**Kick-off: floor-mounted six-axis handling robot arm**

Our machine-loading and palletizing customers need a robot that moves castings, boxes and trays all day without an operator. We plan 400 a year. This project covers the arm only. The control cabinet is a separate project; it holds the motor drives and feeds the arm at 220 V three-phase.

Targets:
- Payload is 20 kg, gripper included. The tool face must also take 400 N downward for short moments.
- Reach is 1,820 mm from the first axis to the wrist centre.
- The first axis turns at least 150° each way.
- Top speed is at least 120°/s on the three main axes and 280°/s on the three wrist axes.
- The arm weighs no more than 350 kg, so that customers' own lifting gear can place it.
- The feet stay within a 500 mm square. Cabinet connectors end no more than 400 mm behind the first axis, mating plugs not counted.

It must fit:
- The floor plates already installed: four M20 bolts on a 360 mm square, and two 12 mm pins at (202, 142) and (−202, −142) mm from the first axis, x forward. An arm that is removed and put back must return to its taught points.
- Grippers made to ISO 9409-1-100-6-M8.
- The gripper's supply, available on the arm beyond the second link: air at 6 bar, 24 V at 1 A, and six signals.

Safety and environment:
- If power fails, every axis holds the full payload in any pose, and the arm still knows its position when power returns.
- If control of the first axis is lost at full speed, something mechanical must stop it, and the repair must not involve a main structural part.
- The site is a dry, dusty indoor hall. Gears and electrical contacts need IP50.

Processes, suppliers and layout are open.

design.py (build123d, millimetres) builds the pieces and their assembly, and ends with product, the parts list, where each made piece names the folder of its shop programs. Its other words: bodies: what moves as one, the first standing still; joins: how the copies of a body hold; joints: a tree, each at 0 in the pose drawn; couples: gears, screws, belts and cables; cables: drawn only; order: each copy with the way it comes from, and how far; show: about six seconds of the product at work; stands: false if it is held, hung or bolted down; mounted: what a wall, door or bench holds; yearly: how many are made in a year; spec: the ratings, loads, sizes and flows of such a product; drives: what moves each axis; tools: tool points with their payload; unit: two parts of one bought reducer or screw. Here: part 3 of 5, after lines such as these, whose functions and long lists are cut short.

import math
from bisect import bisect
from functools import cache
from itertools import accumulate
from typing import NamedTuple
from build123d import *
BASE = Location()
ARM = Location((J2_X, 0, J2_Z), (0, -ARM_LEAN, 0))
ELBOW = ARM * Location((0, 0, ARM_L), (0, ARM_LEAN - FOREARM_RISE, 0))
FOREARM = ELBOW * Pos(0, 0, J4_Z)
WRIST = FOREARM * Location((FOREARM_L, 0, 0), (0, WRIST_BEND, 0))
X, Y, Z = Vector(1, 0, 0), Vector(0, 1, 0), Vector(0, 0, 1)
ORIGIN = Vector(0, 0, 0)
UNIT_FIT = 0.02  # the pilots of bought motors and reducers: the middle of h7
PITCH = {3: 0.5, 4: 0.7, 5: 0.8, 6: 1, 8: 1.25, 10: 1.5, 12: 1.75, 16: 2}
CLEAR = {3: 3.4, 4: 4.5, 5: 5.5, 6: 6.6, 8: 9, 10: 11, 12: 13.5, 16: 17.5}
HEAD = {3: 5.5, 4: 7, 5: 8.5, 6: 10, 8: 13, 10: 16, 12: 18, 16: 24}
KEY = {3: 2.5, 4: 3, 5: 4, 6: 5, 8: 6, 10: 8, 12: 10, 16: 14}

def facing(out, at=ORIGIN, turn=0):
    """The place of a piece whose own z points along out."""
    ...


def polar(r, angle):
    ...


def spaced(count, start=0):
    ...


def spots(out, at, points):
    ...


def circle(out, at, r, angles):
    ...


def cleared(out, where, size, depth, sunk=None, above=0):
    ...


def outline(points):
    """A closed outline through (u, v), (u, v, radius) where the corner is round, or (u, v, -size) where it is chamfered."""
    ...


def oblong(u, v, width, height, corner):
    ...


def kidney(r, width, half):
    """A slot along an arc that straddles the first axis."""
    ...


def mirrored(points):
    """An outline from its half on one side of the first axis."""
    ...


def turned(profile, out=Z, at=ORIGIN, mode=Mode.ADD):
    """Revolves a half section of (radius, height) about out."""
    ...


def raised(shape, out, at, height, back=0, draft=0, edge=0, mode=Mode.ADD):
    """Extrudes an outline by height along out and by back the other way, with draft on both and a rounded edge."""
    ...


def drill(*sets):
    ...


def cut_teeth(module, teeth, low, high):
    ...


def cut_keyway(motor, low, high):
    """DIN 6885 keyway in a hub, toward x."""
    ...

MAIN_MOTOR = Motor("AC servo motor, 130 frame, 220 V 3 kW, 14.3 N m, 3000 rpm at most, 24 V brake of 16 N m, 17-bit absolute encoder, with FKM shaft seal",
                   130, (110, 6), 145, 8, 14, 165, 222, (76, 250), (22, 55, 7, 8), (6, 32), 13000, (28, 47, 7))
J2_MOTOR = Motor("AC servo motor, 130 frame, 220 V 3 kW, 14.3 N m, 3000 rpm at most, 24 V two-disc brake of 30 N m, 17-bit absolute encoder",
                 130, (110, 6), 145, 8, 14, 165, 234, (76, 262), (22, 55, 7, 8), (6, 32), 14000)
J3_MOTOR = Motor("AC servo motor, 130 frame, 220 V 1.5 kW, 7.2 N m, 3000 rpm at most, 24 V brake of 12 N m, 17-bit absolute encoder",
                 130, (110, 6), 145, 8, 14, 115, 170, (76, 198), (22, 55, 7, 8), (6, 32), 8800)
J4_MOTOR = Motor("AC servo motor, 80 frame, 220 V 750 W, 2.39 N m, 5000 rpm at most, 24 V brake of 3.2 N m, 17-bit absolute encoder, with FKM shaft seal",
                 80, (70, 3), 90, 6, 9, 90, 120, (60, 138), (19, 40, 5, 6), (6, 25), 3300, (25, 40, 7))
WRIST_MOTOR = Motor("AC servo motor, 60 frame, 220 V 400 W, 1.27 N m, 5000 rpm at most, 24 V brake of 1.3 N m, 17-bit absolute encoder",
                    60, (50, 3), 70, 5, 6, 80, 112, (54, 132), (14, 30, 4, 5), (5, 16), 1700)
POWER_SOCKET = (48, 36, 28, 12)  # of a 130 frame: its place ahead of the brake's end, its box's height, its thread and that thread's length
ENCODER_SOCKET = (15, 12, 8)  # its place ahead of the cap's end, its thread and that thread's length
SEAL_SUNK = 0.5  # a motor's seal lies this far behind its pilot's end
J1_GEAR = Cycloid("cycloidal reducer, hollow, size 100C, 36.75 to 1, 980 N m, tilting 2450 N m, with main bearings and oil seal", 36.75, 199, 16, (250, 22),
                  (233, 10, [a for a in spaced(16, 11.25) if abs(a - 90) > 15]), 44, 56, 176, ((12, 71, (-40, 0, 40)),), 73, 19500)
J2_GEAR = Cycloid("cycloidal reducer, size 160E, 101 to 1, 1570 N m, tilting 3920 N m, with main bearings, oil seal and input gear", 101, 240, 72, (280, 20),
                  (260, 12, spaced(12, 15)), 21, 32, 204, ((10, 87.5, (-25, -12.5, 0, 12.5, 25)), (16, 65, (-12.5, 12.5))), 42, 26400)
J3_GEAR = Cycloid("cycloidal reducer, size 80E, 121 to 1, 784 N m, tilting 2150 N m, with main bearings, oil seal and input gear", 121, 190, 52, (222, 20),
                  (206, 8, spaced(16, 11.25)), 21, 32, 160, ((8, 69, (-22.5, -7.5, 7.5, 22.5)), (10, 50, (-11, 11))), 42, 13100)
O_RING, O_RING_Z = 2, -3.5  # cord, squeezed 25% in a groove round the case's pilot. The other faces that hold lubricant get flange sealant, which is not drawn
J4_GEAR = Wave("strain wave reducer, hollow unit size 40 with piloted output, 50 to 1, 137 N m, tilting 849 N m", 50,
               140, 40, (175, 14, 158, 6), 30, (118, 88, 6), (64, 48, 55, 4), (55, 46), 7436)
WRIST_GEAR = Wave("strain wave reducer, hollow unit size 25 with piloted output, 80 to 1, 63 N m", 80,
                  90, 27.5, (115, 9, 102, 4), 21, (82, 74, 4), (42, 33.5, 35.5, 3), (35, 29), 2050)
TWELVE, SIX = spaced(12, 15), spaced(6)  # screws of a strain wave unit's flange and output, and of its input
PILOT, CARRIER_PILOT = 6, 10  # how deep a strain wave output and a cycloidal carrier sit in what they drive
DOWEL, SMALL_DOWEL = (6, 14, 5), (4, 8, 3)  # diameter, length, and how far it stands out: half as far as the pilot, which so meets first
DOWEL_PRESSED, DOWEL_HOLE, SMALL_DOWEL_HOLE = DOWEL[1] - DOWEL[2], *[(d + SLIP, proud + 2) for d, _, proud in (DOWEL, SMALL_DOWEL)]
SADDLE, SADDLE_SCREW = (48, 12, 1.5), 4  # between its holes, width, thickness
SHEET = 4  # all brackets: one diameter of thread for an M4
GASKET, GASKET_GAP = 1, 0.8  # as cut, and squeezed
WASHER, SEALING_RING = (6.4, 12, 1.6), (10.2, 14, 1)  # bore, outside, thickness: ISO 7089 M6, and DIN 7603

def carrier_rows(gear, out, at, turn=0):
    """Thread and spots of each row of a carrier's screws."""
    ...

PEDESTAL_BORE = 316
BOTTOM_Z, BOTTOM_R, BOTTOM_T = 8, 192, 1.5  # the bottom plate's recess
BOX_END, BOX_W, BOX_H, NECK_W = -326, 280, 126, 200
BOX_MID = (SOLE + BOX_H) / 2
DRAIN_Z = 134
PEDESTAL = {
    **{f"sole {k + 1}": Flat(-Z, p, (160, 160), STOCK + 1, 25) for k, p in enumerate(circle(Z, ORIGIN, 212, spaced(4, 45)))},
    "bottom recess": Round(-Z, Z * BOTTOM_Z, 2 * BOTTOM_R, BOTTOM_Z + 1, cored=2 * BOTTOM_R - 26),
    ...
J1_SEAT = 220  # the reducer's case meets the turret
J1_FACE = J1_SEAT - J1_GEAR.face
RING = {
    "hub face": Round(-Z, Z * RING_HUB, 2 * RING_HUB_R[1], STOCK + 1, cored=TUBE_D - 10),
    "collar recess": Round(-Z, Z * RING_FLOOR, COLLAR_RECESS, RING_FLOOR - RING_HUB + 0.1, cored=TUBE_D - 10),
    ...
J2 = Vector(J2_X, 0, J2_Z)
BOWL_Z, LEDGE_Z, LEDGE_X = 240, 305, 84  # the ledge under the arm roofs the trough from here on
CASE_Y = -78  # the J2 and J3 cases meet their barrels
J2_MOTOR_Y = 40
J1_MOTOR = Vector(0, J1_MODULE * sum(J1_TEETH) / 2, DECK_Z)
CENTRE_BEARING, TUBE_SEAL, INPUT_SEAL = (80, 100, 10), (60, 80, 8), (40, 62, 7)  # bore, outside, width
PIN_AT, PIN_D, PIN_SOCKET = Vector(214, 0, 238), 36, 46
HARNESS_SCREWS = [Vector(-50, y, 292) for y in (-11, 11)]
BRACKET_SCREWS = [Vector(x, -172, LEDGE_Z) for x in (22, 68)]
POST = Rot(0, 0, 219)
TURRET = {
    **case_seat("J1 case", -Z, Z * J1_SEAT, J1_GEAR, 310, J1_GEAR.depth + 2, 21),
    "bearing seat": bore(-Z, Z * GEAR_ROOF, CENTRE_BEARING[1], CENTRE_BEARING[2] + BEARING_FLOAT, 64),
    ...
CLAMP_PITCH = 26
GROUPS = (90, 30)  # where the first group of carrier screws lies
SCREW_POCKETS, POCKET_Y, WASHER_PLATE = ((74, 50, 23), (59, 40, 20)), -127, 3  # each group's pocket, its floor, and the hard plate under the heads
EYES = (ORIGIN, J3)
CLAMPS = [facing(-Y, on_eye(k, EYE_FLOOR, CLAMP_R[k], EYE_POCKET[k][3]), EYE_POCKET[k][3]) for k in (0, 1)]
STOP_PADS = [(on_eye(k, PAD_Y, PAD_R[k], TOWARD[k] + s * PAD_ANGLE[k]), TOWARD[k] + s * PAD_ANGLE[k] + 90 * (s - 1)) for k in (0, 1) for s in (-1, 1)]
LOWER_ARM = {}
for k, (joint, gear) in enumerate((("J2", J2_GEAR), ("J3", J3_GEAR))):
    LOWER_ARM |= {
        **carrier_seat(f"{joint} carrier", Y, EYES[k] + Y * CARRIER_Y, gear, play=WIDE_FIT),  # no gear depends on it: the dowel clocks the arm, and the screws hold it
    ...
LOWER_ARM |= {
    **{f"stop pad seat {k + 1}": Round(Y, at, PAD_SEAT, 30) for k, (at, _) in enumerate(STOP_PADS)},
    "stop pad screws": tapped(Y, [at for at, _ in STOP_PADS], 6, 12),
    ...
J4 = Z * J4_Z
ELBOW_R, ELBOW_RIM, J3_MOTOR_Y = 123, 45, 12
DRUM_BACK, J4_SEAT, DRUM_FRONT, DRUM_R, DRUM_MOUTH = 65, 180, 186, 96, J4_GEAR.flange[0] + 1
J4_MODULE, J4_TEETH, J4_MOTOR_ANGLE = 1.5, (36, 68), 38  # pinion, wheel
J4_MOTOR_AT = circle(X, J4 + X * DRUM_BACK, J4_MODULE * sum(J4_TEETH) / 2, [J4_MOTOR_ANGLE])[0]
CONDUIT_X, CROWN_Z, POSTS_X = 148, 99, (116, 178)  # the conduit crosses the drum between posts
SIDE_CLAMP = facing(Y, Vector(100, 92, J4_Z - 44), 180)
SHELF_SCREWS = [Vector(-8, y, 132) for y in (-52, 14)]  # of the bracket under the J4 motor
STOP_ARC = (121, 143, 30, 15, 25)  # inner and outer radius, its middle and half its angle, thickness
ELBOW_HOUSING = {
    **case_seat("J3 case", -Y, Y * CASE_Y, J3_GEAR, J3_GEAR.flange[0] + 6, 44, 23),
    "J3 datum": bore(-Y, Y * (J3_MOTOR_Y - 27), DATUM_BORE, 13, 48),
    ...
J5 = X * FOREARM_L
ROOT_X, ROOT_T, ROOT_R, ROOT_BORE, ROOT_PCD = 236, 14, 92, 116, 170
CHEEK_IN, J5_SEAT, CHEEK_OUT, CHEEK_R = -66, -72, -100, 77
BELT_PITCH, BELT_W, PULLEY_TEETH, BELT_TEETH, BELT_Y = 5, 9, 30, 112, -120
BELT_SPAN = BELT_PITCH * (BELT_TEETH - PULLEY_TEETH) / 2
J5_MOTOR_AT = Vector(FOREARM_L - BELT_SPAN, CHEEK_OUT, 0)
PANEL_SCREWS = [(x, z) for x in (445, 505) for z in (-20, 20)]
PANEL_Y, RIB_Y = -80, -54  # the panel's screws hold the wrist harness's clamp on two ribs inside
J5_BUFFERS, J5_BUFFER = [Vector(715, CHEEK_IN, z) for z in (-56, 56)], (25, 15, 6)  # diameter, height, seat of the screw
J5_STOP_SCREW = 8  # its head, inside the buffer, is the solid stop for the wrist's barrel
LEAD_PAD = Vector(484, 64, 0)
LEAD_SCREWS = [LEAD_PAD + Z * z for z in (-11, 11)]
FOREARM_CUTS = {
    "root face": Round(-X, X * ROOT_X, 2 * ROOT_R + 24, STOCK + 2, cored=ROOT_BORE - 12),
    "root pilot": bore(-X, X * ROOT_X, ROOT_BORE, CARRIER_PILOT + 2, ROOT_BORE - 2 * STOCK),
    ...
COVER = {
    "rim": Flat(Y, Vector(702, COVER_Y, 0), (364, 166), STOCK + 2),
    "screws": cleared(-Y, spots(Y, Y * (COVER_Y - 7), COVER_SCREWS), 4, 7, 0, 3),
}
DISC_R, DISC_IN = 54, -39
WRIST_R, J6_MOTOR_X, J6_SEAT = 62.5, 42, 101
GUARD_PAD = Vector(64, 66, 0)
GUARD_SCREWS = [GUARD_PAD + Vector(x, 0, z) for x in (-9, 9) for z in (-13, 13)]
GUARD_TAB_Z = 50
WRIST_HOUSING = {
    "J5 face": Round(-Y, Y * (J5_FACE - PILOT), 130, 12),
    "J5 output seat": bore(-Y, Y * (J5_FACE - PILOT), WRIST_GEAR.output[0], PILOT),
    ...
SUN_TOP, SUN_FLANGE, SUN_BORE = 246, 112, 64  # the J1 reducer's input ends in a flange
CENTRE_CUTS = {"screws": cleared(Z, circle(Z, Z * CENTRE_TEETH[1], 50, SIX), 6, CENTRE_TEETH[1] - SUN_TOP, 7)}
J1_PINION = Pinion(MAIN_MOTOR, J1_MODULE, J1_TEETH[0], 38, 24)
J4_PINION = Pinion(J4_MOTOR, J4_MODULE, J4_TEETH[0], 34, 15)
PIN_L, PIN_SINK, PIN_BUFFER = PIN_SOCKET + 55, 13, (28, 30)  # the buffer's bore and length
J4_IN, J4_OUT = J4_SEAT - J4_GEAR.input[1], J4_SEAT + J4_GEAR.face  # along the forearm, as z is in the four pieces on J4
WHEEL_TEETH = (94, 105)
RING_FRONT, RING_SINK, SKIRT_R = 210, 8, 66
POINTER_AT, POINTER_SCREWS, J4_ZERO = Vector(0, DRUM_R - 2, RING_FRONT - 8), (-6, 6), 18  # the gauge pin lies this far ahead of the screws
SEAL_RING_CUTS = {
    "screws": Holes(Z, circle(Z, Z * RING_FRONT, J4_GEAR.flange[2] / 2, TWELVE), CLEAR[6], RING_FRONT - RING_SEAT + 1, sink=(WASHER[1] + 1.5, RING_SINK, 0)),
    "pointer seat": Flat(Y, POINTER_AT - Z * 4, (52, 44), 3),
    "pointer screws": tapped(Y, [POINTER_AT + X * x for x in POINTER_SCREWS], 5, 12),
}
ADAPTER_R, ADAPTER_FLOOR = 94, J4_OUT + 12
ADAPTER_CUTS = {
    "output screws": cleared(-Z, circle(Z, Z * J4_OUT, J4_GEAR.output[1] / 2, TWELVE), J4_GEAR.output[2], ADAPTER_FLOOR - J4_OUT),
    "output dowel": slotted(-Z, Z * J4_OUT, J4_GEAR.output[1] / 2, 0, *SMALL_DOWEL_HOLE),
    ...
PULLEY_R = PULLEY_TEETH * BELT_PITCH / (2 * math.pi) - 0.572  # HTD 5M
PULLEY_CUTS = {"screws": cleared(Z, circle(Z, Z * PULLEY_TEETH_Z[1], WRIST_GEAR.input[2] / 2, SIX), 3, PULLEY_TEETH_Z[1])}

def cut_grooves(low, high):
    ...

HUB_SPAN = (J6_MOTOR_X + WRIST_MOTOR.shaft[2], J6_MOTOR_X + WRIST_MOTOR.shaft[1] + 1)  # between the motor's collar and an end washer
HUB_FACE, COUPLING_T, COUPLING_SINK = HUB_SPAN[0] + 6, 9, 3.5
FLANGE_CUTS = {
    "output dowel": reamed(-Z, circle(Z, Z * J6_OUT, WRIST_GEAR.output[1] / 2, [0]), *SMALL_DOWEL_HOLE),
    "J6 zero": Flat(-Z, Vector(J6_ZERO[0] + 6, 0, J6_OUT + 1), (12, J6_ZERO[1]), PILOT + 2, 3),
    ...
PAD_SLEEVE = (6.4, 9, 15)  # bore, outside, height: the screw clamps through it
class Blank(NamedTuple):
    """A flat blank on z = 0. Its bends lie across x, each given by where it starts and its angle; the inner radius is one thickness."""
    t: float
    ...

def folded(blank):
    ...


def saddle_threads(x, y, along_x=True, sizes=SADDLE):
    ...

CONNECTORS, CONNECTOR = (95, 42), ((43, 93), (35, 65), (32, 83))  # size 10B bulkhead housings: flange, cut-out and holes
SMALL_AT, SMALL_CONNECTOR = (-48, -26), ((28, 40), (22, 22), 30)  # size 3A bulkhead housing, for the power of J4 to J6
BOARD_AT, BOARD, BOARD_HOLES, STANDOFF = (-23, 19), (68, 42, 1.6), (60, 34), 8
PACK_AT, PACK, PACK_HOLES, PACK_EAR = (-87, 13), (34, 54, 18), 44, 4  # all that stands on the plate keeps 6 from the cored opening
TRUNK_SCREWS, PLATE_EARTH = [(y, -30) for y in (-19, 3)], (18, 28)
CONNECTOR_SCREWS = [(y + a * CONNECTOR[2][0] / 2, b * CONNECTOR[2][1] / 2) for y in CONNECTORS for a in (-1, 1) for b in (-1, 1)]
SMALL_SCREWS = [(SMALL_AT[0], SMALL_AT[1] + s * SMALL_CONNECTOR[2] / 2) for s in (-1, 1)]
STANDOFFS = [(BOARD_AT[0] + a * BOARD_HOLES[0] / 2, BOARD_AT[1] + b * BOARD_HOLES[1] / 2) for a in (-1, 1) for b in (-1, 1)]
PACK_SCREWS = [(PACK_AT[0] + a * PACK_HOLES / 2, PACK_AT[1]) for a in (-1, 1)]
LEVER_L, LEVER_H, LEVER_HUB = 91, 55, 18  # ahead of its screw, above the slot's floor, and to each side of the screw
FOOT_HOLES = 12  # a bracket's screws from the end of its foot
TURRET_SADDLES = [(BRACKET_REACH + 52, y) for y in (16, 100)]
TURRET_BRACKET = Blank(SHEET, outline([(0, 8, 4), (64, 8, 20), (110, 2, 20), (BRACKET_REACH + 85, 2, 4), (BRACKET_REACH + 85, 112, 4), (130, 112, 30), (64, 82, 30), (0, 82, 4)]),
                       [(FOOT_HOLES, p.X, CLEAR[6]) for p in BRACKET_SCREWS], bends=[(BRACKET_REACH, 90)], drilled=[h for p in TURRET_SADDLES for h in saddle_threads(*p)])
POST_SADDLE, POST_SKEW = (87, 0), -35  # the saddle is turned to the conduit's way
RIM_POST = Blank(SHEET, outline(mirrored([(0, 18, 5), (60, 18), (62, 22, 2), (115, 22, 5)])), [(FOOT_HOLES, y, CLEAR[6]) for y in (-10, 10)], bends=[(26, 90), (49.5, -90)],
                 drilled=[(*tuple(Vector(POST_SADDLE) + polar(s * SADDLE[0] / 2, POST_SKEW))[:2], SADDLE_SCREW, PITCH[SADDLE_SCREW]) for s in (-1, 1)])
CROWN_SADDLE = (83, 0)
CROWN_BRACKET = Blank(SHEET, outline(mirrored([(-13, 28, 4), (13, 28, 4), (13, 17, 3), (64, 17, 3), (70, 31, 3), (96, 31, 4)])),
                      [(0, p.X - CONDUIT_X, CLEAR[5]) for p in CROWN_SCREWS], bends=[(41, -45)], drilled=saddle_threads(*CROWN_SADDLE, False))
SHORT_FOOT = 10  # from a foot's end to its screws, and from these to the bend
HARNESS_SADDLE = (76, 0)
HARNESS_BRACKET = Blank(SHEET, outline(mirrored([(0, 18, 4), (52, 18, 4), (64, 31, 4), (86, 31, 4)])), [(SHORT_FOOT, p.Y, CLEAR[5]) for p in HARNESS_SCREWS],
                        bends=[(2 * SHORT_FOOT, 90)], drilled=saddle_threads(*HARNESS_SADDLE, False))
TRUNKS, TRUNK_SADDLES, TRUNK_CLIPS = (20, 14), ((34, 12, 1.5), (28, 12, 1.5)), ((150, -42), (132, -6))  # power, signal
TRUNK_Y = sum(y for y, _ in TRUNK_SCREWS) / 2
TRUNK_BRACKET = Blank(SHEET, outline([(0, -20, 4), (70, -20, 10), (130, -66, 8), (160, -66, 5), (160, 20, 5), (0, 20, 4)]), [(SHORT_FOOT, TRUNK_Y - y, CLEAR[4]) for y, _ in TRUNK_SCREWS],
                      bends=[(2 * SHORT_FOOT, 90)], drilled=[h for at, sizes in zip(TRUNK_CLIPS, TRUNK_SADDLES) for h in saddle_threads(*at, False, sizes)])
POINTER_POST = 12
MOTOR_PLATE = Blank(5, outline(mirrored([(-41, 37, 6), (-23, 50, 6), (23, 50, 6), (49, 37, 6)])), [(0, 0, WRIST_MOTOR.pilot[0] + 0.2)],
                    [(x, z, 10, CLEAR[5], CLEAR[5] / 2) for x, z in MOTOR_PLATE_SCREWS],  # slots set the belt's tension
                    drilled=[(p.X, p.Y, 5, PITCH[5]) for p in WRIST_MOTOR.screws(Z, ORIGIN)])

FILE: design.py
class FlangeSocket(NamedTuple):
    """A keyed circular socket on a square flange, for power, brakes and encoders in one lead."""
    thread: float
    grip: float
    side: float
    pitch: float  # of its four M3 screws

    def screws(self, x=0, y=0):
        return [(x + a * self.pitch / 2, y + b * self.pitch / 2) for a in (-1, 1) for b in (-1, 1)]


J6_SOCKET, WRIST_SOCKET, SOCKET_FLANGE, SOCKET_BACK = FlangeSocket(17, 8, 25, 19.8), FlangeSocket(23, 10, 32, 25), 3, 16
LEAD, LEAD_SOCKET = 9, (74, -22)
LEAD_BRACKET = Blank(SHEET, outline([(-11, -19, 5), (34, -19, 8), (54, -39, 5), (91, -39, 5), (91, -3, 5), (50, 19, 8), (-11, 19, 5)]),
                     [(0, p.Z, CLEAR[5]) for p in LEAD_SCREWS] + [(*LEAD_SOCKET, SOCKET_BACK + 0.5)], drilled=[(*p, 3, PITCH[3]) for p in J6_SOCKET.screws(*LEAD_SOCKET)])


def make_lead_bracket():
    return folded(LEAD_BRACKET)


HARNESS_SOCKET, TOOL_SOCKET, AIR_OUTLET = [(79, y) for y in (0, 38, 64)]
ELBOW_BRACKET = Blank(SHEET, outline([(0, -24, 4), (99, -24, 4), (99, 78, 4), (0, 78, 4)]),
                      [(SHORT_FOOT, -p.Y, CLEAR[5]) for p in SHELF_SCREWS] + [(*HARNESS_SOCKET, WRIST_SOCKET.thread + 0.5), (*TOOL_SOCKET, 16.2), (*AIR_OUTLET, 16.2)],
                      bends=[(50, 90)], drilled=[(*p, 3, PITCH[3]) for p in WRIST_SOCKET.screws(*HARNESS_SOCKET)])


def make_elbow_bracket():  # here the wrist harness is unplugged, and a gripper gets its air and signals
    return folded(ELBOW_BRACKET)


INNER_X = sum(x for x, _ in PANEL_SCREWS) / 4
INNER_PLATE = Blank(SHEET, oblong(0, 0, 76, 52, 5), drilled=[(x - INNER_X, z, 5, PITCH[5]) for x, z in PANEL_SCREWS] + saddle_threads(0, 0, False, TRUNK_SADDLES[1]))


def make_inner_plate():  # holds the wrist harness at the far end of its twisting length
    return folded(INNER_PLATE)


GUARD_T, GUARD_W, GUARD_FOOT, GLAND = 1.5, 80, 80, 16  # the hood starts this far along J6
GUARD_HOLE = 5  # for M4, with room for the weldment's tolerance
KEYHOLE = [(GUARD_FOOT - 29, 0, 30, 32, 6), (GUARD_FOOT - 10, 0, 16, LEAD + 1, 1)]  # the J6 lead passes with its plugs and gland on, and a finger reaches the nut
GUARD_HOOD = Blank(GUARD_T, outline(mirrored([(0, 21, 4), (30, 21, 6), (42, GUARD_W / 2), (316.5, GUARD_W / 2)])),
                   [(GUARD_FOOT - p.X, p.Z, GUARD_HOLE) for p in GUARD_SCREWS] + [(GUARD_FOOT, 0, GLAND + 0.2)],
                   [(x, y, 20, 3.5, 1.75) for x in (128, 164, 189) for y in range(-32, 33, 8)] + KEYHOLE, [(146, 45), (205.6, 45), (265.2, 90)])


def guard_cheek(angle):
    """Its tab is bent outward, and screwed to the wrist housing beside the J6 motor."""
    bend = J6_MOTOR_X - 2 * GUARD_T
    hole = bend + 1.38 * GUARD_T * math.pi / 2 + GUARD_TAB_Z - GUARD_W / 2 - 2 * GUARD_T
    tab = mirrored([(36, 14, 1.5), (hole + 6, 14, 3)])[::-1]
    edge = outline([(36, 67.5), (-67.2, 67.5, 3), (-110, 24.7, 3), (-110, -37.5, 3), (-59, -37.5), (-52, -34), (36, -34, 3), *tab])
    return Blank(GUARD_T, edge, [(hole, 0, GUARD_HOLE)], bends=[(bend, angle)])


def make_guard_hood():
    return folded(GUARD_HOOD)


def make_front_cheek():
    return folded(guard_cheek(90))


def make_rear_cheek():
    return folded(guard_cheek(-90))


def make_battery_board():
    with BuildPart() as board:
        with BuildSketch():
            Rectangle(*BOARD[:2])
            with GridLocations(*BOARD_HOLES, 2, 2):
                Circle(1.6, mode=Mode.SUBTRACT)
        extrude(amount=BOARD[2])
    return board.part


# ---------------------------------------------------------------- bought pieces
def hexagon(across, low, high, mode=Mode.ADD):
    raised(outline([polar(across / math.sqrt(3), a) for a in SIX]), Z, Z * low, high - low, mode=mode)


def plain_holes(where, d, depth, out=Z):
    with Locations(*[facing(out, p) for p in where]):
        Cylinder(d / 2, depth, align=(Align.CENTER, Align.CENTER, Align.MAX), mode=Mode.SUBTRACT)


def thread(male, d, start, way, length, pitch=None):
    return {"male": male, "d": d, "pitch": pitch or PITCH[d], "from": tuple(start), "to": tuple(Vector(start) + way * length)}


def ring_section(inner, outer, low, high, edge=0.3):
    return [(inner, low, -edge), (outer, low, -edge), (outer, high, -edge), (inner, high, -edge)]


@cache
def cap_screw(size, length):
    with BuildPart() as screw:
        r, head = size / 2, HEAD[size] / 2
        turned([(0, -length), (r, -length, -min(0.6, 0.12 * size)), (r, 0), (head, 0), (head, size, -0.1 * size), (0, size)])
        hexagon(KEY[size], 0.45 * size, size, Mode.SUBTRACT)
    return screw.part


def make_set_screw():
    with BuildPart() as screw:
        turned([(0, -6), (2.5, -6, -0.6), (2.5, 0), (0, 0)])
        hexagon(2.5, -3, 0, Mode.SUBTRACT)
    return screw.part


@cache
def dowel(d, length):
    """m6: a light press in an H7 hole."""
    with BuildPart() as pin:
        turned([(0, 0), (d / 2 + 0.005, 0, -0.1 * d), (d / 2 + 0.005, length, -0.1 * d), (0, length)])
    return pin.part


@cache
def washer(bore, outside, t):
    with BuildPart() as ring:
        turned(ring_section(bore / 2, outside / 2, 0, t, 0.1))
    return ring.part


@cache
def nut(d, across, height):
    with BuildPart() as piece:
        hexagon(across, 0, height)
        Hole(d / 2)
    return piece.part


def make_standoff():
    with BuildPart() as piece:
        hexagon(5.5, 0, STANDOFF)
        turned([(0, -3), (1.5, -3, -0.3), (1.5, 0), (0, 0)])
        plain_holes([Z * STANDOFF], 3, 6)
    return piece.part


def make_screw_plug():  # DIN 908 M10x1
    with BuildPart() as plug:
        turned([(0, -8), (5, -8, -0.7), (5, -1.5), (4.2, -1.5), (4.2, 0), (7, 0), (7, 3, -0.5), (0, 3)])
        hexagon(5, -2, 3, Mode.SUBTRACT)
    return plug.part


HOSE, FITTING_L = 8, 18
AIR_TUBE, UNION_BACK = 6, 17


def make_hose_fitting():  # M10x1, push-in
    with BuildPart() as fitting:
        turned([(0, -7), (5, -7, -0.7), (5, 0), (6.4, 0), (6.4, FITTING_L, -1), (0, FITTING_L)])
        hexagon(13, 0, 5)
        plain_holes([Z * FITTING_L], HOSE, 12)
        Hole(3)
    return fitting.part


def make_air_union():  # M16x1.5 bulkhead, push-in at both ends
    with BuildPart() as union:
        hexagon(20, 0, 4)
        turned([(0, -UNION_BACK), (8, -UNION_BACK, -0.8), (8, 0), (6.5, 0), (6.5, 12, -1), (0, 12)])
        plain_holes([Z * 12], AIR_TUBE, 13)
        plain_holes([Z * -UNION_BACK], AIR_TUBE, 13, -Z)
        Hole(2)
    return union.part


def make_pin_buffer():
    """As sold, its bore is 0.4 under the pin."""
    with BuildPart() as buffer:
        turned(ring_section(PIN_BUFFER[0] / 2 - 0.2, PIN_D / 2, 0, PIN_BUFFER[1], 0.8))
    return buffer.part


def make_j5_buffer():
    d, height, seat = J5_BUFFER
    hole, recess = CLEAR[J5_STOP_SCREW] / 2, HEAD[J5_STOP_SCREW] / 2 + 0.5
    with BuildPart() as buffer:
        turned([(hole, 0), (d / 2, 0), (d / 2 - 0.5, height, 1.5), (recess, height), (recess, seat), (hole, seat)])
    return buffer.part


def grommet(bore, hole):
    """Its lip lies on the tube's end at z = 0; its shank is 0.4 over the bore."""
    with BuildPart() as ring:
        turned([(hole / 2, -12, -1), (bore / 2 + 0.2, -12, -1), (bore / 2 + 0.2, 0), (bore / 2 + 4, 0), (bore / 2 + 4, 3, 1), (hole / 2, 3, 2)])
    return ring.part


LUG_T, LUG_END = 1, Vector(16, 0, 2)


def make_earth_lug():
    with BuildPart() as lug:
        raised(oblong(3, 0, 14, 8, 3), Z, ORIGIN, LUG_T)
        turned([(0, -9), (LUG_END.Z - 0.05, -9), (LUG_END.Z - 0.05, 0), (0, 0)], X, LUG_END)
        Hole(2.15)
    return lug.part


def o_ring(gear):
    with BuildPart() as ring:
        Torus(gear.body / 2 - O_RING / 4, O_RING / 2)
    return ring.part


@cache
def lip_seal(d, outside, w):
    """DIN 3760 A: the air side on z = 0. As sold, the rim is 0.2 over its bore and the lip 0.4 under its shaft."""
    r, h = d / 2 - 0.2, (outside - d) / 2 + 0.3
    rim = [(0.93, 0), (1, 0.1), (1, 0.9), (0.93, 1), (0.76, 1), (0.72, 0.28)]
    lip = [(0.3, 0.28), (0.25, 0.42), (0.4, 0.62), (0.36, 0.88), (0.23, 0.95), (0, 0.72), (0.205, 0.28), (0.22, 0)]
    with BuildPart() as seal:
        turned([(r + a * h, b * w) for a, b in rim] + [(r + a * w, b * w) for a, b in lip])
    return seal.part


BALL, BALL_R = 5, sum(CENTRE_BEARING[:2]) / 4


def bearing_ring(inner, outer):
    with BuildPart() as ring:
        turned(ring_section(inner, outer, 0, CENTRE_BEARING[2], 0.4))
        with Locations(Z * CENTRE_BEARING[2] / 2):
            Torus(BALL_R, BALL * 0.52, mode=Mode.SUBTRACT)
    return ring.part


def make_bearing_balls():
    with BuildPart() as balls:
        with Locations(Z * CENTRE_BEARING[2] / 2):
            with PolarLocations(BALL_R, 24):
                Sphere(BALL / 2)
        turned(ring_section(BALL_R - 0.9, BALL_R + 0.9, 4, 8, 0.1))
    return balls.part


def motor_section(m):
    """The housing's outline, notched at the corners for the screws."""
    half, notch = m.side / 2, m.pcd / math.sqrt(8) - HEAD[m.screw] / 2 - 1
    quarter = [(half, notch, 2), (notch, notch, HEAD[m.screw] / 2), (notch, half, 2)]
    return outline([(u * c - v * s, u * s + v * c, r) for c, s in ((1, 0), (0, 1), (-1, 0), (0, -1)) for u, v, r in quarter])


def socket_places(m):
    """The power and the encoder socket, z pointing at the plug."""
    if m.side > 100:
        return facing(X, Vector(m.side / 2 + POWER_SOCKET[1], 0, POWER_SOCKET[0] - m.brake)), facing(X, Vector(m.encoder[0] / 2 + 5, 0, ENCODER_SOCKET[0] - m.encoder[1]))
    return facing(X, Vector(m.side / 2 + 12, 0, 12 - m.stator)), facing(X, Vector(m.side / 2 + 12, 0, 10 - m.encoder[1]))


@cache
def motor_stator(m):
    with BuildPart() as stator:
        raised(oblong(0, 0, m.side, m.side, m.side / 9), -Z, ORIGIN, m.flange)
        turned([(0, 0), ((m.pilot[0] - UNIT_FIT) / 2, 0), ((m.pilot[0] - UNIT_FIT) / 2, m.pilot[1], -0.5), (0, m.pilot[1])])
        raised(motor_section(m), -Z, Z * -m.flange, m.stator - m.flange)
        with Locations(Z * -(m.stator + m.flange) / 2):  # cooling flutes
            with PolarLocations(m.side / 2, 4):
                with GridLocations(0, m.side * 0.32, 1, 2):
                    Box(m.side / 16, m.side / 9, (m.stator - m.flange) * 0.72, mode=Mode.SUBTRACT)
        if m.side < 100:  # keyed power plug, latched on
            with Locations(socket_places(m)[0]):
                Box(22, 18, 14, align=(Align.CENTER, Align.CENTER, Align.MAX))
        plain_holes(m.screws(Z, ORIGIN), CLEAR[m.screw], m.flange)
        if m.seal:
            plain_holes([Z * m.pilot[1]], m.seal[1], m.seal[2] + SEAL_SUNK)
        r, air = m.shaft[0] / 2 + 3.1, m.side * 0.29
        turned([(0, 10), (r, 10), (r, -m.flange - 6), (air, -m.flange - 6), (air, 10 - m.stator), (r, 10 - m.stator), (r, -m.stator), (0, -m.stator)], mode=Mode.SUBTRACT)
    return stator.part


def seal_place(m):
    """The lip looks at the gears."""
    return Pos(0, 0, m.pilot[1] - SEAL_SUNK - m.seal[2])


def cap_head(d):
    """The head of a screw that belongs to a bought unit, with its socket on z = 0."""
    with BuildPart(mode=Mode.PRIVATE) as head:
        Cylinder(d / 2, d, align=(Align.CENTER, Align.CENTER, Align.MIN))
        hexagon(d / 2, 0, d / 3, Mode.SUBTRACT)
    return head.part

@cache
def motor_brake(m):
    with BuildPart() as brake:
        raised(motor_section(m), -Z, Z * -m.stator, (m.brake - m.stator) * 0.55)
        turned([(0, -m.stator), (m.side / 2 - 1.5, -m.stator), (m.side / 2 - 1.5, -m.brake, -2), (0, -m.brake)])
        ear, ears = m.side / 20, circle(Z, Z * -m.brake, m.side * 0.48, spaced(4, 28))  # the end cover's screws sit in ears
        with Locations(*ears):
            Cylinder(ear, m.brake - m.stator, align=(Align.CENTER, Align.CENTER, Align.MIN))
        plain_holes(ears, 1.2 * ear, ear, -Z)
        with Locations(*ears):
            add(cap_head(ear))
        if m.side > 100:
            raised(Rot(0, 0, 110) * kidney(m.side * 0.38, 12, 32), -Z, Z * -m.brake, 8)  # duct of the brake's lead
            with Locations(socket_places(m)[0]):
                Box(42, 42, POWER_SOCKET[1], align=(Align.CENTER, Align.CENTER, Align.MAX))
                Cylinder(POWER_SOCKET[2] / 2, POWER_SOCKET[3], align=(Align.CENTER, Align.CENTER, Align.MIN))
        r, disc, z = m.shaft[0] / 2 + 3.1, m.side * 0.34, -m.stator - 8
        turned([(0, -m.stator), (r, -m.stator), (r, z), (disc, z), (disc, z - 6), (r, z - 6), (r, -m.brake), (0, -m.brake)], mode=Mode.SUBTRACT)
    return brake.part


@cache
def motor_encoder(m):
    r, end = m.encoder[0] / 2, -m.encoder[1]
    with BuildPart() as encoder:
        turned([(0, end + 3), (r - 3, end + 3), (r - 3, -m.brake), (r, -m.brake), (r, end, 4), (0, end)])
        with Locations(socket_places(m)[1]):
            if m.side > 100:
                Box(20, 20, 7, align=(Align.CENTER, Align.CENTER, Align.MAX))
                Cylinder(ENCODER_SOCKET[1] / 2, ENCODER_SOCKET[2], align=(Align.CENTER, Align.CENTER, Align.MIN))
            else:  # keyed encoder plug, latched on
                Box(18, 12, m.side / 2 + 14.5 - r, align=(Align.CENTER, Align.CENTER, Align.MAX))
    return encoder.part


def key_place(m):
    return Location((m.shaft[0] / 2 - m.key[0] / 2 - 0.5, 0, m.shaft[1] - m.key[1] / 2 - 4), (0, 90, 0))


@cache
def shaft_key(m):  # DIN 6885 A
    with BuildPart() as key:
        with BuildSketch():
            SlotOverall(m.key[1], m.key[0])
        extrude(amount=m.key[0])
        chamfer(key.faces().sort_by(Axis.Z)[0].edges() + key.faces().sort_by(Axis.Z)[-1].edges(), 0.3)
    return key.part


@cache
def motor_rotor(m):
    """Shaft, magnets, brake disc and code disc."""
    d, length, collar, end_thread = m.shaft
    r, magnets, disc, z = d / 2 + 3, m.side * 0.29 - 0.6, m.side * 0.34 - 1, -m.stator - 8.3
    with BuildPart() as rotor:
        turned([(0, length), (d / 2 - 0.01, length, -0.8), (d / 2 - 0.01, collar), (r, collar), (r, -m.flange - 7), (magnets, -m.flange - 7), (magnets, 11 - m.stator), (r, 11 - m.stator),
                (r, z), (disc, z), (disc, z - 5.4), (r, z - 5.4), (r, -m.brake - 6), (m.encoder[0] / 3, -m.brake - 6), (m.encoder[0] / 3, -m.brake - 8), (0, -m.brake - 8)])
        with BuildSketch(Plane(key_place(m))):
            SlotOverall(m.key[1], m.key[0])
        extrude(amount=m.key[0], mode=Mode.SUBTRACT)
        plain_holes([Z * length], end_thread, 2.3 * end_thread)
    return rotor.part


def plug_exit(d, grip, angled):
    return Location((1.5 * d, 0, grip + d), (0, 90, 0)) if angled else Pos(0, 0, grip + 1.5 * d)


@cache
def round_plug(d, grip, angled):
    """A keyed circular plug with a coupling nut and a cable clamp."""
    with BuildPart() as plug:
        turned([(d / 2, 0.5), (0.63 * d, 0.5, -0.5), (0.63 * d, grip + 0.2 * d, -1), (0.48 * d, grip + 0.2 * d), (0.48 * d, grip + (0.45 if angled else 1) * d), (0, grip + (0.45 if angled else 1) * d), (0, grip), (d / 2, grip)])
        if angled:
            with BuildSketch(Plane.XY.offset(grip + 0.45 * d)):
                Circle(0.46 * d)
            revolve(axis=Axis((0.55 * d, 0, grip + 0.45 * d), Y), revolution_arc=90)
        with Locations(plug_exit(d, grip, angled)):
            add(turned([(0, -d), (0.44 * d, -d), (0.44 * d, -0.5 * d), (0.52 * d, -0.5 * d), (0.52 * d, -0.2 * d, -0.5), (0.36 * d, -0.2 * d), (0.36 * d, 0), (0, 0)], mode=Mode.PRIVATE))
    return plug.part


ANGLED_BACK = Location((22, 0, -13), (0, 90, 0))


def flange_socket(s, angled):
    """The flange stands on z = 0, the thread begins one sheet above it, and the lead leaves below."""
    with BuildPart() as socket:
        raised(oblong(0, 0, s.side, s.side, 2), Z, ORIGIN, SOCKET_FLANGE)
        turned([(0, 0), (s.thread / 2, 0), (s.thread / 2, SOCKET_FLANGE + SHEET + s.grip, -0.6), (0, SOCKET_FLANGE + SHEET + s.grip)])
        raised(Face(Wire.make_circle(SOCKET_BACK / 2)), -Z, ORIGIN, 3 if angled else SOCKET_BACK)
        if angled:
            with BuildSketch(Plane.XY.offset(-3)):
                Circle(SOCKET_BACK / 2)
            revolve(axis=Axis((10, 0, -3), -Y), revolution_arc=90)
            turned([(0, -12.5), (9, -12.5, -1), (9, 0, -1), (0, 0)], X, ANGLED_BACK.position)
        plain_holes(spots(Z, Z * SOCKET_FLANGE, s.screws()), CLEAR[3], SOCKET_FLANGE)
    return socket.part


GLAND_L = 40


def make_j6_gland():
    """M16x1.5, with a cap nut and a tapering bend sleeve."""
    with BuildPart() as gland:
        turned([(0, -9), (GLAND / 2, -9, -0.8), (GLAND / 2, 0), (9, 0), (9, 19, -1.5), (7, 19), (LEAD / 2 + 1, GLAND_L), (0, GLAND_L)])
        hexagon(20, 0, 4)
        hexagon(19, 8, 15)
        plain_holes([Z * GLAND_L], LEAD, GLAND_L + 9)
    return gland.part


def main_bearing_places(g):
    return (9 - g.depth, g.nose - 17)


def cycloid_case(g):
    inner, r, (flange, t), (pcd, size, angles) = g.carrier / 2 + 0.3, (g.body - UNIT_FIT) / 2, g.flange, g.case_screws
    floor, low, high = g.body / 2 - 0.75 * O_RING, O_RING_Z - 0.7 * O_RING, O_RING_Z + 0.7 * O_RING
    with BuildPart() as case:
        turned([(inner, -g.depth), (r, -g.depth, -1), (r, low), (floor, low), (floor, high), (r, high), (r, 0),
                (flange / 2, 0, -1), (flange / 2, t, -1), (r, t), (r, g.nose, -0.5), (inner, g.nose)])
        for z in main_bearing_places(g):
            turned([(inner, z), (inner + 6, z), (inner + 6, z + 10), (inner, z + 10)], mode=Mode.SUBTRACT)
        drill(cleared(Z, circle(Z, Z * t, pcd / 2, angles), size, t))
    return case.part


def main_bearing(g):
    """An angular contact ring between case and carrier."""
    with BuildPart() as bearing:
        turned(ring_section(g.carrier / 2 - 5.9, g.carrier / 2 + 6.3, 0, 10, 1))
    return bearing.part


def carrier_threads(g):
    return [thread(False, size, p, -Z, 2 * size) for size, where in carrier_rows(g, Z, Z * g.face) for p in where]


def cycloid_carrier(g, port_at, dowel_at):
    r = (g.carrier - UNIT_FIT) / 2
    with BuildPart() as carrier:
        turned([(g.hollow / 2, -g.depth), (r, -g.depth, -1), (r, g.face, -1), (g.hollow / 2, g.face)])
        for z in main_bearing_places(g):
            turned([(r - 6, z - 0.1), (r + 1, z - 0.1), (r + 1, z + 10.1), (r - 6, z + 10.1)], mode=Mode.SUBTRACT)
        for size, where in carrier_rows(g, Z, Z * g.face):
            plain_holes(where, size, 2 * size + 2)
        plain_holes(circle(Z, Z * g.face, 0.29 * g.carrier, spaced(3, 60)), 0.2 * g.carrier, 4)  # ends of the three crankshafts
        plain_holes(circle(Z, Z * g.face, port_at[0], [port_at[1]]), 8, g.face + g.depth)
        plain_holes(circle(Z, Z * g.face, dowel_at[0], [dowel_at[1]]), DOWEL[0], DOWEL_PRESSED)
    return carrier.part


INPUT_SCREW_SEAT = 100


def input_gear(g, motor_y):
    """A screw draws it on the motor's keyed shaft, against the collar; z runs from the motor's flange."""
    (d, length, collar, _), end = MAIN_MOTOR.shaft, motor_y - CASE_Y + g.face - 6
    with BuildPart() as gear:
        turned([(d / 2, collar, -0.5), (INPUT_SEAL[0] / 2, collar, -0.5), (INPUT_SEAL[0] / 2, length + 10, -3), (12, length + 10), (12, end - 18), (19.5, end - 18), (19.5, end),
                (7.5, end), (7.5, INPUT_SCREW_SEAT), (CLEAR[8] / 2, INPUT_SCREW_SEAT), (CLEAR[8] / 2, length + 3), (d / 2, length + 3)])
        cut_keyway(MAIN_MOTOR, collar, length + 3)
        cut_teeth(1.5, 24, end - 18, end)
    return gear.part


def make_j1_sun():
    with BuildPart() as sun:
        turned([(SUN_BORE / 2, J1_FACE + 6), (36, J1_FACE + 6), (36, SUN_TOP - 9.5), ((SUN_FLANGE - UNIT_FIT) / 2, SUN_TOP - 9.5), ((SUN_FLANGE - UNIT_FIT) / 2, SUN_TOP, -0.5), (SUN_BORE / 2, SUN_TOP)])
        plain_holes([Vector(p.X, p.Y, SUN_TOP) for p in CENTRE_CUTS["screws"].spots], 6, 9.5)
    return sun.part


@cache
def wave_housing(g):
    r, (flange, t, pcd, size), shaft = (g.body - UNIT_FIT) / 2, g.flange, g.shaft[0] / 2 + 0.4
    with BuildPart() as housing:
        turned([(g.input[0] / 2 + 0.4, -g.depth), (r, -g.depth, -0.8), (r, 0), (flange / 2, 0, -0.5), (flange / 2, t, -0.5), (r, t), (r, g.face - PILOT - 1, -0.5),
                (g.output[0] / 2 + 0.3, g.face - PILOT - 1), (g.output[0] / 2 + 0.3, 2), (shaft, 2), (shaft, 10.4 - g.input[1]), (g.input[0] / 2 + 0.4, 10.4 - g.input[1])])
        plain_holes(circle(Z, Z * t, pcd / 2, TWELVE), CLEAR[size], t)
    return housing.part


@cache
def wave_output(g):
    with BuildPart() as output:
        turned(ring_section(g.shaft[0] / 2 + 0.4, (g.output[0] - UNIT_FIT) / 2, 2.3, g.face, 0.5))
        plain_holes(circle(Z, Z * g.face, g.output[1] / 2, TWELVE), g.output[2], 2 * g.output[2] + 3)
        plain_holes(circle(Z, Z * g.face, g.output[1] / 2, [0]), SMALL_DOWEL[0], SMALL_DOWEL[1] - SMALL_DOWEL[2])
    return output.part


@cache
def wave_input(g):
    d, end, pcd, size = g.input
    with BuildPart() as shaft:
        turned([(g.shaft[1] / 2, -end), ((d - UNIT_FIT) / 2, -end, -0.5), ((d - UNIT_FIT) / 2, 10 - end), (g.shaft[0] / 2, 10 - end), (g.shaft[0] / 2, g.face + 1, -0.5), (g.shaft[1] / 2, g.face + 1)])
        plain_holes(circle(Z, Z * -end, pcd / 2, SIX), size, 8, -Z)
    return shaft.part


BELT_Z = CHEEK_OUT - BELT_Y  # the belt's middle, along the J5 motor's shaft
SET_SCREW_AT = Vector(WRIST_MOTOR.keyway - 0.3, 0, 12)


def make_motor_pulley():
    low, high, r = BELT_Z - 5, BELT_Z + 5, WRIST_MOTOR.shaft[0] / 2
    with BuildPart() as pulley:
        turned([(r, WRIST_MOTOR.shaft[2]), (16, WRIST_MOTOR.shaft[2], -0.5), (16, low - 0.4), (26, low - 0.4), (26, low), (PULLEY_R, low), (PULLEY_R, high), (26, high), (26, high + 1.5), (r, high + 1.5)])
        cut_grooves(low, high)
        cut_keyway(WRIST_MOTOR, 0, high + 2)
        plain_holes([Vector(16, 0, SET_SCREW_AT.Z)], 5, 16 - r, X)
    return pulley.part


def make_belt():
    r = PULLEY_TEETH * BELT_PITCH / (2 * math.pi)

    def on_belt(s, h):
        """The point s along the loop and h outside its pitch line."""
        lap, s = divmod(s, BELT_TEETH * BELT_PITCH / 2)
        x, y = (s, r + h) if s < BELT_SPAN else (BELT_SPAN + (r + h) * math.sin((s - BELT_SPAN) / r), (r + h) * math.cos((s - BELT_SPAN) / r))
        return (BELT_SPAN - x, -y) if lap else (x, y)

    tooth = [(-1.6, -0.572), (-1.3, -1.8), (-0.6, -2.5), (0.6, -2.5), (1.3, -1.8), (1.6, -0.572)]
    with BuildPart() as belt:
        with BuildSketch():
            with Locations((BELT_SPAN / 2, 0)):
                SlotCenterToCenter(BELT_SPAN, 2 * (r + 1.2))
            add(outline([on_belt((k + 0.5) * BELT_PITCH + u, h) for k in range(BELT_TEETH) for u, h in tooth]), mode=Mode.SUBTRACT)
        extrude(amount=BELT_W / 2, both=True)
    return belt.part


@cache
def saddle(d, span, width, t, screw):
    """A two-hole saddle: the cable runs along x, its ears lie on z = 0."""
    r, ear = d / 2, span / 2 + screw + 1.5
    with BuildPart() as clip:
        with BuildSketch(Plane.YZ):
            add(outline(mirrored([(0, ear), (t, ear), (t, r + t), (d + t, r + t, r + t - 0.05)])).rotate(Axis.Z, 90))
            add(outline(mirrored([(-1, r), (d, r, r - 0.05)])).rotate(Axis.Z, 90), mode=Mode.SUBTRACT)
        extrude(amount=width / 2, both=True)
        plain_holes([Vector(0, s * span / 2, t) for s in (-1, 1)], CLEAR[screw], t)
    return clip.part


CONNECTOR_FLANGE, CONNECTOR_BACK = 4, 24


def make_bulkhead_connector():
    (width, length), cutout, holes = CONNECTOR
    with BuildPart() as housing:
        raised(oblong(0, 0, width, length, 4), Z, ORIGIN, CONNECTOR_FLANGE)
        raised(oblong(0, 0, width - 2, 72, 4), Z, ORIGIN, 25)
        raised(oblong(0, 0, cutout[0] - 1, cutout[1] - 1, 2), -Z, ORIGIN, CONNECTOR_BACK)
        raised(oblong(0, 0, width - 8, 66, 2), Z, Z * 17, 8, mode=Mode.SUBTRACT)
        raised(oblong(0, 0, 27, 50, 2), Z, Z * 17, 9)  # the insert and its contacts
        plain_holes([Vector(x, y, 26) for x in (-9, -3, 3, 9) for y in range(-20, 21, 8)], 3, 6)
        with GridLocations(width - 1, 44, 2, 2):  # locking levers
            with Locations(Z * 16):
                Box(4, 12, 20)
        plain_holes([Vector(a * holes[0] / 2, b * holes[1] / 2, CONNECTOR_FLANGE) for a in (-1, 1) for b in (-1, 1)], CLEAR[4], CONNECTOR_FLANGE)
    return housing.part


def make_small_connector():
    flange, cutout, holes = SMALL_CONNECTOR
    with BuildPart() as housing:
        raised(oblong(0, 0, *flange, 6), Z, ORIGIN, SOCKET_FLANGE)
        raised(oblong(0, 0, flange[0] - 2, cutout[1] + 1, 3), Z, ORIGIN, 23)
        raised(oblong(0, 0, cutout[0] - 1, cutout[1] - 1, 2), -Z, ORIGIN, CONNECTOR_BACK)
        plain_holes([Vector(x, y, 23) for x in (-7.5, -2.5, 2.5, 7.5) for y in (-6, 0, 6)], 2.5, 6)
        plain_holes([Vector(0, s * holes / 2, SOCKET_FLANGE) for s in (-1, 1)], CLEAR[3], SOCKET_FLANGE)
    return housing.part


def make_m12_socket():
    with BuildPart() as socket:
        hexagon(20, 0, 4)
        turned([(0, -15), (8, -15, -0.8), (8, 0), (7.5, 0), (7.5, 9, -0.5), (6, 9), (6, 1), (0, 1)])
    return socket.part


def make_battery_pack():
    with BuildPart() as pack:
        raised(oblong(0, 0, *PACK[:2], 4), Z, ORIGIN, PACK[2])
        raised(oblong(0, 0, PACK_HOLES + 10, 12, 4), Z, ORIGIN, PACK_EAR)
        plain_holes([Vector(s * PACK_HOLES / 2, 0, PACK_EAR) for s in (-1, 1)], CLEAR[4], PACK_EAR)
    return pack.part


# ---------------------------------------------------------------- where everything sits
def point(place, p=ORIGIN):
    return tuple((place * Pos(p)).position)


def way(place, v=Z):
    return tuple(Vector(point(place, v)) - place.position)


def heads(place, holes, grip):
    """Screws in a set of holes, their heads grip above the spots."""
    return [place * facing(holes.out, p + holes.out * grip) for p in holes.spots]


def stacked(places, height):
    return [place * Pos(0, 0, height) for place in places]


def saddle_screws(places, sizes=SADDLE):
    return [place * Pos(0, s * sizes[0] / 2, sizes[2]) for place in places for s in (-1, 1)]


J1_UNIT = facing(-Z, Z * J1_SEAT, 180)
J2_UNIT = facing(-Y, J2 + Y * CASE_Y)
J3_UNIT = ELBOW * facing(-Y, Y * CASE_Y)
J2_CARRIER, J3_CARRIER = (ARM * facing(-Y, EYES[k] + Y * CASE_Y, GROUPS[k]) for k in (0, 1))
ON_J4 = FOREARM * facing(X)
J4_UNIT = ON_J4 * Pos(0, 0, J4_SEAT)
J5_UNIT = FOREARM * facing(Y, J5 + Y * J5_SEAT)
J5_OUTPUT = WRIST * facing(Y, Y * J5_SEAT)
ON_J6 = WRIST * facing(X)
J6_UNIT = ON_J6 * Pos(0, 0, J6_SEAT)
WHEEL_TURN = Rot(0, 0, J4_MOTOR_ANGLE + 180 / J4_TEETH[1])  # a gap faces the pinion

MOTORS = [MAIN_MOTOR, J2_MOTOR, J3_MOTOR, J4_MOTOR, WRIST_MOTOR, WRIST_MOTOR]
MOTOR_AT = [facing(-Z, J1_MOTOR, 180), facing(-Y, J2 + Y * J2_MOTOR_Y, -90), ELBOW * facing(-Y, Y * J3_MOTOR_Y, 90),
            ELBOW * facing(X, J4_MOTOR_AT, -90), FOREARM * facing(-Y, J5_MOTOR_AT, 180), WRIST * facing(X, X * J6_MOTOR_X)]
ROTOR_AT = [at * Rot(0, 0, turn) for at, turn in zip(MOTOR_AT, (-90, 0, 0, J4_MOTOR_ANGLE - 90, 180, 0))]
POWER_PLUGS = [at * socket_places(m)[0] * Rot(0, 0, turn) for at, m, turn in zip(MOTOR_AT, MOTORS, (0, 180, 0))]
ENCODER_PLUGS = [at * socket_places(m)[1] * Rot(0, 0, turn) for at, m, turn in zip(MOTOR_AT, MOTORS, (180, 180, 0))]
PULLEY_AT = FOREARM * facing(-Y, J5 + Y * (J5_SEAT - WRIST_GEAR.input[1]))
MOTOR_PLATE_AT = FOREARM * facing(-Y, J5_MOTOR_AT)

PLATE_AT = facing(X, Vector(BOX_END - GASKET_GAP - SHEET, 0, BOX_MID))


def outside_plate(y, z, height=0):
    return PLATE_AT * Pos(y, z, -height) * Rot(180, 0, 0)


def inside_plate(y, z, height=0):
    return PLATE_AT * Pos(y, z, SHEET + height)


BRACKET_AT = Location((0, BRACKET_SCREWS[0].Y + FOOT_HOLES, LEDGE_Z), (0, 0, -90))
HARNESS_AT = Pos(HARNESS_SCREWS[0].X - SHORT_FOOT, 0, HARNESS_SCREWS[0].Z)
TRUNK_AT = inside_plate(TRUNK_Y, TRUNK_SCREWS[0][1] - SHORT_FOOT) * Rot(0, 0, 90)
POST_AT = POST * Pos(170 - FOOT_HOLES, 0, LEDGE_Z)
CROWN_AT = ELBOW * Location(J4 + Vector(CONDUIT_X, 0, CROWN_Z), (0, 0, -90))
LEAD_BRACKET_AT = FOREARM * facing(-Y, LEAD_PAD + Y * SHEET)
J6_SOCKET_AT = LEAD_BRACKET_AT * LEAD_BRACKET.under(*LEAD_SOCKET)
J6_PLUG_AT = J6_SOCKET_AT * Pos(0, 0, SOCKET_FLANGE + SHEET)
SHELF_AT = ELBOW * Location((SHELF_SCREWS[0].X + SHORT_FOOT, 0, SHELF_SCREWS[0].Z), (0, 0, 180))
WRIST_PLUG_AT = SHELF_AT * ELBOW_BRACKET.over(*HARNESS_SOCKET) * Rot(0, 0, -90)
WRIST_SOCKET_AT = WRIST_PLUG_AT * Pos(0, 0, -SOCKET_FLANGE - SHEET)
OUTLETS_AT = [SHELF_AT * ELBOW_BRACKET.over(*p) for p in (TOOL_SOCKET, AIR_OUTLET)]
INNER_AT = FOREARM * facing(Y, Vector(INNER_X, RIB_Y, 0))
BUFFERS_AT = heads(FOREARM, FOREARM_CUTS["buffer screws"], 0)
STOP_PIN_AT = facing(-Z, PIN_AT + Z * PIN_SOCKET)
WASHER_PLATES_AT = [[ARM * facing(-Y, EYES[k] + Y * POCKET_Y, turn) for turn in spaced(3, GROUPS[k])] for k in (0, 1)]
HOOD_AT = WRIST * Plane((GUARD_FOOT, GUARD_PAD.Y + GUARD_T, 0), x_dir=-X, z_dir=-Y).location
GLAND_AT = WRIST * facing(Y, Y * (GUARD_PAD.Y + GUARD_T))  # it lies along J5, which so only twists the lead
DRESS_SADDLE_AT = WRIST * facing(Y, (GUARD_SCREWS[2] + GUARD_SCREWS[3]) / 2 + Y * GUARD_T)
POINTER = ON_J4 * Plane(POINTER_AT, x_dir=Z, z_dir=Y).location
SPACERS_AT = [POINTER * Pos(0, y, 0) for y in POINTER_SCREWS]
PAD_PLACES = [ARM * facing(Y, at, -turn) for at, turn in STOP_PADS]
TURRET_SADDLES_AT = [BRACKET_AT * TURRET_BRACKET.under(*p) * Rot(0, 0, 90) for p in TURRET_SADDLES] + [POST_AT * RIM_POST.over(*POST_SADDLE) * Rot(0, 0, 90 + POST_SKEW)]
CLAMPS_AT = [ARM * clamp for clamp in CLAMPS] + [ELBOW * SIDE_CLAMP]
CLAMP_SADDLES_AT = [clamp * Pos(s * CLAMP_PITCH / 2, 0, SHEET) for clamp in CLAMPS_AT for s in (-1, 1)]
ARM_SADDLES_AT, SIDE_SADDLES_AT = CLAMP_SADDLES_AT[:4], CLAMP_SADDLES_AT[4:]
CROWN_SADDLE_AT = CROWN_AT * CROWN_BRACKET.over(*CROWN_SADDLE)
HARNESS_SADDLE_AT = HARNESS_AT * HARNESS_BRACKET.under(*HARNESS_SADDLE)
TRUNK_SADDLES_AT = [TRUNK_AT * TRUNK_BRACKET.under(*p) for p in TRUNK_CLIPS]
INNER_SADDLE_AT = INNER_AT * INNER_PLATE.over(0, 0)
PLUG_PLACES = [heads(place, holes, 0)[0] for place, holes in ((BASE, PEDESTAL["drain"]), (BASE, TURRET["grease port"]), (ARM, LOWER_ARM["J2 grease port"]),
                                                            (ARM, LOWER_ARM["J3 grease port"]), (ELBOW, ELBOW_HOUSING["J4 grease port"]),
                                                            (BASE, TURRET["J2 grease outlet"]), (ELBOW, ELBOW_HOUSING["J3 grease outlet"]), (ELBOW, ELBOW_HOUSING["J4 grease outlet"]))]
FITTINGS_AT = [heads(BASE, RING["grease outlet"], 0)[0], facing(-Y, Vector(0, PEDESTAL_BORE / 2 - 0.3, DRAIN_Z))]
LUGS_AT = [inside_plate(*PLATE_EARTH) * Rot(0, 0, -90), heads(BASE, RING["earth screw"], 0)[0] * Rot(0, 0, 90), heads(ARM, LOWER_ARM["earth screw"], 0)[0] * Rot(0, 0, 90)]
END_WASHERS = ((9, 28, 3), (6.6, 22, 2), (5.5, 18, 2))  # ISO 7094
DOWELS_AT = [heads(place, holes, -DOWEL_PRESSED if pressed else -DOWEL[2])[0] for place, holes, pressed in (
    (BASE, PEDESTAL["ring dowel"], True), (ARM, LOWER_ARM["J2 dowel"], False), (ARM, LOWER_ARM["J3 dowel"], False), (ON_J4, ADAPTER_CUTS["forearm dowel"], True), (BASE, RING["carrier dowel"], False))]
SMALL_DOWELS_AT = [heads(place, holes, -SMALL_DOWEL[2])[0] for place, holes in ((ON_J4, ADAPTER_CUTS["output dowel"]), (WRIST, WRIST_HOUSING["J5 dowel"]), (ON_J6, FLANGE_CUTS["output dowel"]))]


def on_motor(k):
    return [MOTOR_AT[k] * facing(-Z, p) for p in MOTORS[k].screws(Z, Z * -MOTORS[k].flange)]


def on_input(place, gear, grip):
    return [place * facing(-Z, p) for p in circle(Z, Z * -(gear.input[1] + grip), gear.input[2] / 2, SIX)]


# Socket cap screws, class 12.9: what they hold, their thread and length, the body they move with, and their places.
# All are set with medium threadlocker. In or straight on aluminium they get the torque of class 8.8; over a gasket, what squeezes it 20%.
SCREWS = {
    "J1 ring": (10, 65, "base", heads(BASE, RING["pedestal screws"], 0)),
    "J1 carrier": (12, 50, "base", heads(BASE, RING["carrier screws"], 0)),
    "stop lever": (10, 70, "base", heads(BASE, PEDESTAL["lever screw"], LEVER_H)),
    "bottom plate": (4, 8, "base", heads(BASE, PEDESTAL["bottom screws"], BOTTOM_T)),
    "connector plate": (5, 12, "base", heads(BASE, PEDESTAL["plate screws"], GASKET_GAP + SHEET)),
    "connectors": (4, 8, "base", [outside_plate(*p, CONNECTOR_FLANGE) for p in CONNECTOR_SCREWS]),
    "small connector": (3, 6, "base", [outside_plate(*p, SOCKET_FLANGE) for p in SMALL_SCREWS]),
    "battery": (4, 8, "base", [inside_plate(*p, PACK_EAR) for p in PACK_SCREWS]),
    "trunk bracket": (4, 8, "base", [inside_plate(*p, SHEET) for p in TRUNK_SCREWS]),
    "trunk saddles": (4, 6, "base", [s for at, sizes in zip(TRUNK_SADDLES_AT, TRUNK_SADDLES) for s in saddle_screws([at], sizes)]),
    "plate earth": (4, 5, "base", stacked(LUGS_AT[:1], LUG_T)),
    "base earth": (4, 8, "base", stacked(LUGS_AT[1:2], LUG_T)),
    "board": (3, 6, "base", [inside_plate(*p, STANDOFF + BOARD[2]) for p in STANDOFFS]),
    "centre gear": (6, 16, "J1 centre gear", heads(BASE, CENTRE_CUTS["screws"], -CENTRE_CUTS["screws"].sink[1])),
    "J1 case": (10, 40, "turret", heads(BASE, TURRET["J1 case screws"], J1_GEAR.flange[1])),
    "stop pin": (10, 100, "turret", heads(BASE, TURRET["stop pin screw"], PIN_L - PIN_SINK)),
    "J1 pinion": (8, 20, "J1 rotor", [ROTOR_AT[0] * Pos(0, 0, J1_PINION.span[1] + END_WASHERS[0][2])]),
    "J1 motor": (8, 30, "turret", on_motor(0)),
    "J2 case": (12, 40, "turret", heads(BASE, TURRET["J2 case screws"], J2_GEAR.flange[1])),
    "J2 input gear": (8, 60, "J2 rotor", [ROTOR_AT[1] * Pos(0, 0, INPUT_SCREW_SEAT)]),
    "J2 motor": (8, 30, "turret", on_motor(1)),
    "turret brackets": (6, 12, "turret", heads(BASE, TURRET["bracket screws"], SHEET)),
    "turret saddles": (4, 6, "turret", saddle_screws(TURRET_SADDLES_AT)),
    "harness bracket": (5, 10, "turret", heads(BASE, TURRET["harness screws"], SHEET)),
    "harness saddle": (4, 6, "turret", saddle_screws([HARNESS_SADDLE_AT])),
    **{role: (size, long, "lower arm", heads(ARM, LOWER_ARM[role], WASHER_PLATE))
       for joint, size, long in (("J2", 10, 35), ("J2", 16, 40), ("J3", 8, 30), ("J3", 10, 35)) for role in [f"{joint} carrier M{size}"]},
    "stop pads": (6, 25, "lower arm", stacked(PAD_PLACES, PAD_SLEEVE[2] + WASHER[2])),
    "arm earth": (4, 8, "lower arm", stacked(LUGS_AT[2:], LUG_T)),
    "arm saddles": (4, 12, "lower arm", saddle_screws(ARM_SADDLES_AT)),
    "J3 case": (8, 40, "elbow", heads(ELBOW, ELBOW_HOUSING["J3 case screws"], J3_GEAR.flange[1])),
    "J3 input gear": (8, 60, "J3 rotor", [ROTOR_AT[2] * Pos(0, 0, INPUT_SCREW_SEAT)]),
    "J3 motor": (8, 30, "elbow", on_motor(2)),
    "elbow stop": (8, 40, "elbow", heads(ELBOW, ELBOW_HOUSING["stop screws"], STOP_ARC[4])),

    "J4 wheel": (4, 45, "J4 wheel", on_input(J4_UNIT * WHEEL_TURN, J4_GEAR, J4_IN - WHEEL_TEETH[0])),
    "J4 housing": (6, 40, "elbow", heads(ON_J4, SEAL_RING_CUTS["screws"], WASHER[2] - RING_SINK)),
    "zero pointer": (5, 25, "elbow", stacked(SPACERS_AT, POINTER_POST + SHEET)),
    "J4 pinion": (6, 12, "J4 rotor", [ROTOR_AT[3] * Pos(0, 0, J4_PINION.span[1] + END_WASHERS[1][2])]),
    "J4 motor": (6, 20, "elbow", on_motor(3)),
    "crown bracket": (5, 12, "elbow", heads(ELBOW, ELBOW_HOUSING["crown screws"], SHEET)),
    "crown saddle": (4, 6, "elbow", saddle_screws([CROWN_SADDLE_AT])),
    "side saddles": (4, 12, "elbow", saddle_screws(SIDE_SADDLES_AT)),
    "elbow bracket": (5, 12, "elbow", heads(ELBOW, ELBOW_HOUSING["shelf screws"], SHEET)),
    "wrist socket": (3, 6, "elbow", [WRIST_SOCKET_AT * facing(-Z, Vector(p)) for p in WRIST_SOCKET.screws()]),
    "J4 output": (6, 25, "forearm", [ON_J4 * Pos(p.X, p.Y, ADAPTER_FLOOR + WASHER[2]) for p in ADAPTER_CUTS["output screws"].spots]),
    "forearm": (6, 30, "forearm", heads(ON_J4, ADAPTER_CUTS["forearm screws"], ROOT_T + WASHER[2])),
    "inner saddle": (4, 6, "forearm", saddle_screws([INNER_SADDLE_AT], TRUNK_SADDLES[1])),
    "inner plate": (5, 30, "forearm", heads(FOREARM, FOREARM_CUTS["panel screws"], 0)),
    "J5 buffers": (J5_STOP_SCREW, 20, "forearm", stacked(BUFFERS_AT, J5_BUFFER[2])),
    "J5 housing": (4, 16, "forearm", heads(FOREARM, FOREARM_CUTS["J5 screws"], WRIST_GEAR.flange[1])),
    "J5 pulley": (3, 25, "J5 pulley", heads(PULLEY_AT, PULLEY_CUTS["screws"], 0)),
    "J5 motor": (5, 12, "forearm", on_motor(4)),
    "motor plate": (5, 12, "forearm", heads(FOREARM, FOREARM_CUTS["motor plate screws"], MOTOR_PLATE.t)),
    "belt cover": (4, 16, "forearm", heads(FOREARM, COVER["screws"], 0)),
    "lead bracket": (5, 10, "forearm", heads(FOREARM, FOREARM_CUTS["lead pad screws"], SHEET)),
    "J6 socket": (3, 6, "forearm", [J6_SOCKET_AT * Pos(*p, SOCKET_FLANGE) for p in J6_SOCKET.screws()]),
    "J5 output": (4, 20, "wrist", [WRIST * facing(Y, Vector(p.X, DISC_IN, p.Z)) for p in WRIST_HOUSING["J5 screws"].spots]),
    "J6 hub": (5, 12, "J6 rotor", [ON_J6 * Pos(0, 0, HUB_SPAN[1] + END_WASHERS[2][2])]),
    "J6 coupling": (3, 12, "J6 rotor", on_input(J6_UNIT, WRIST_GEAR, COUPLING_T - COUPLING_SINK)),
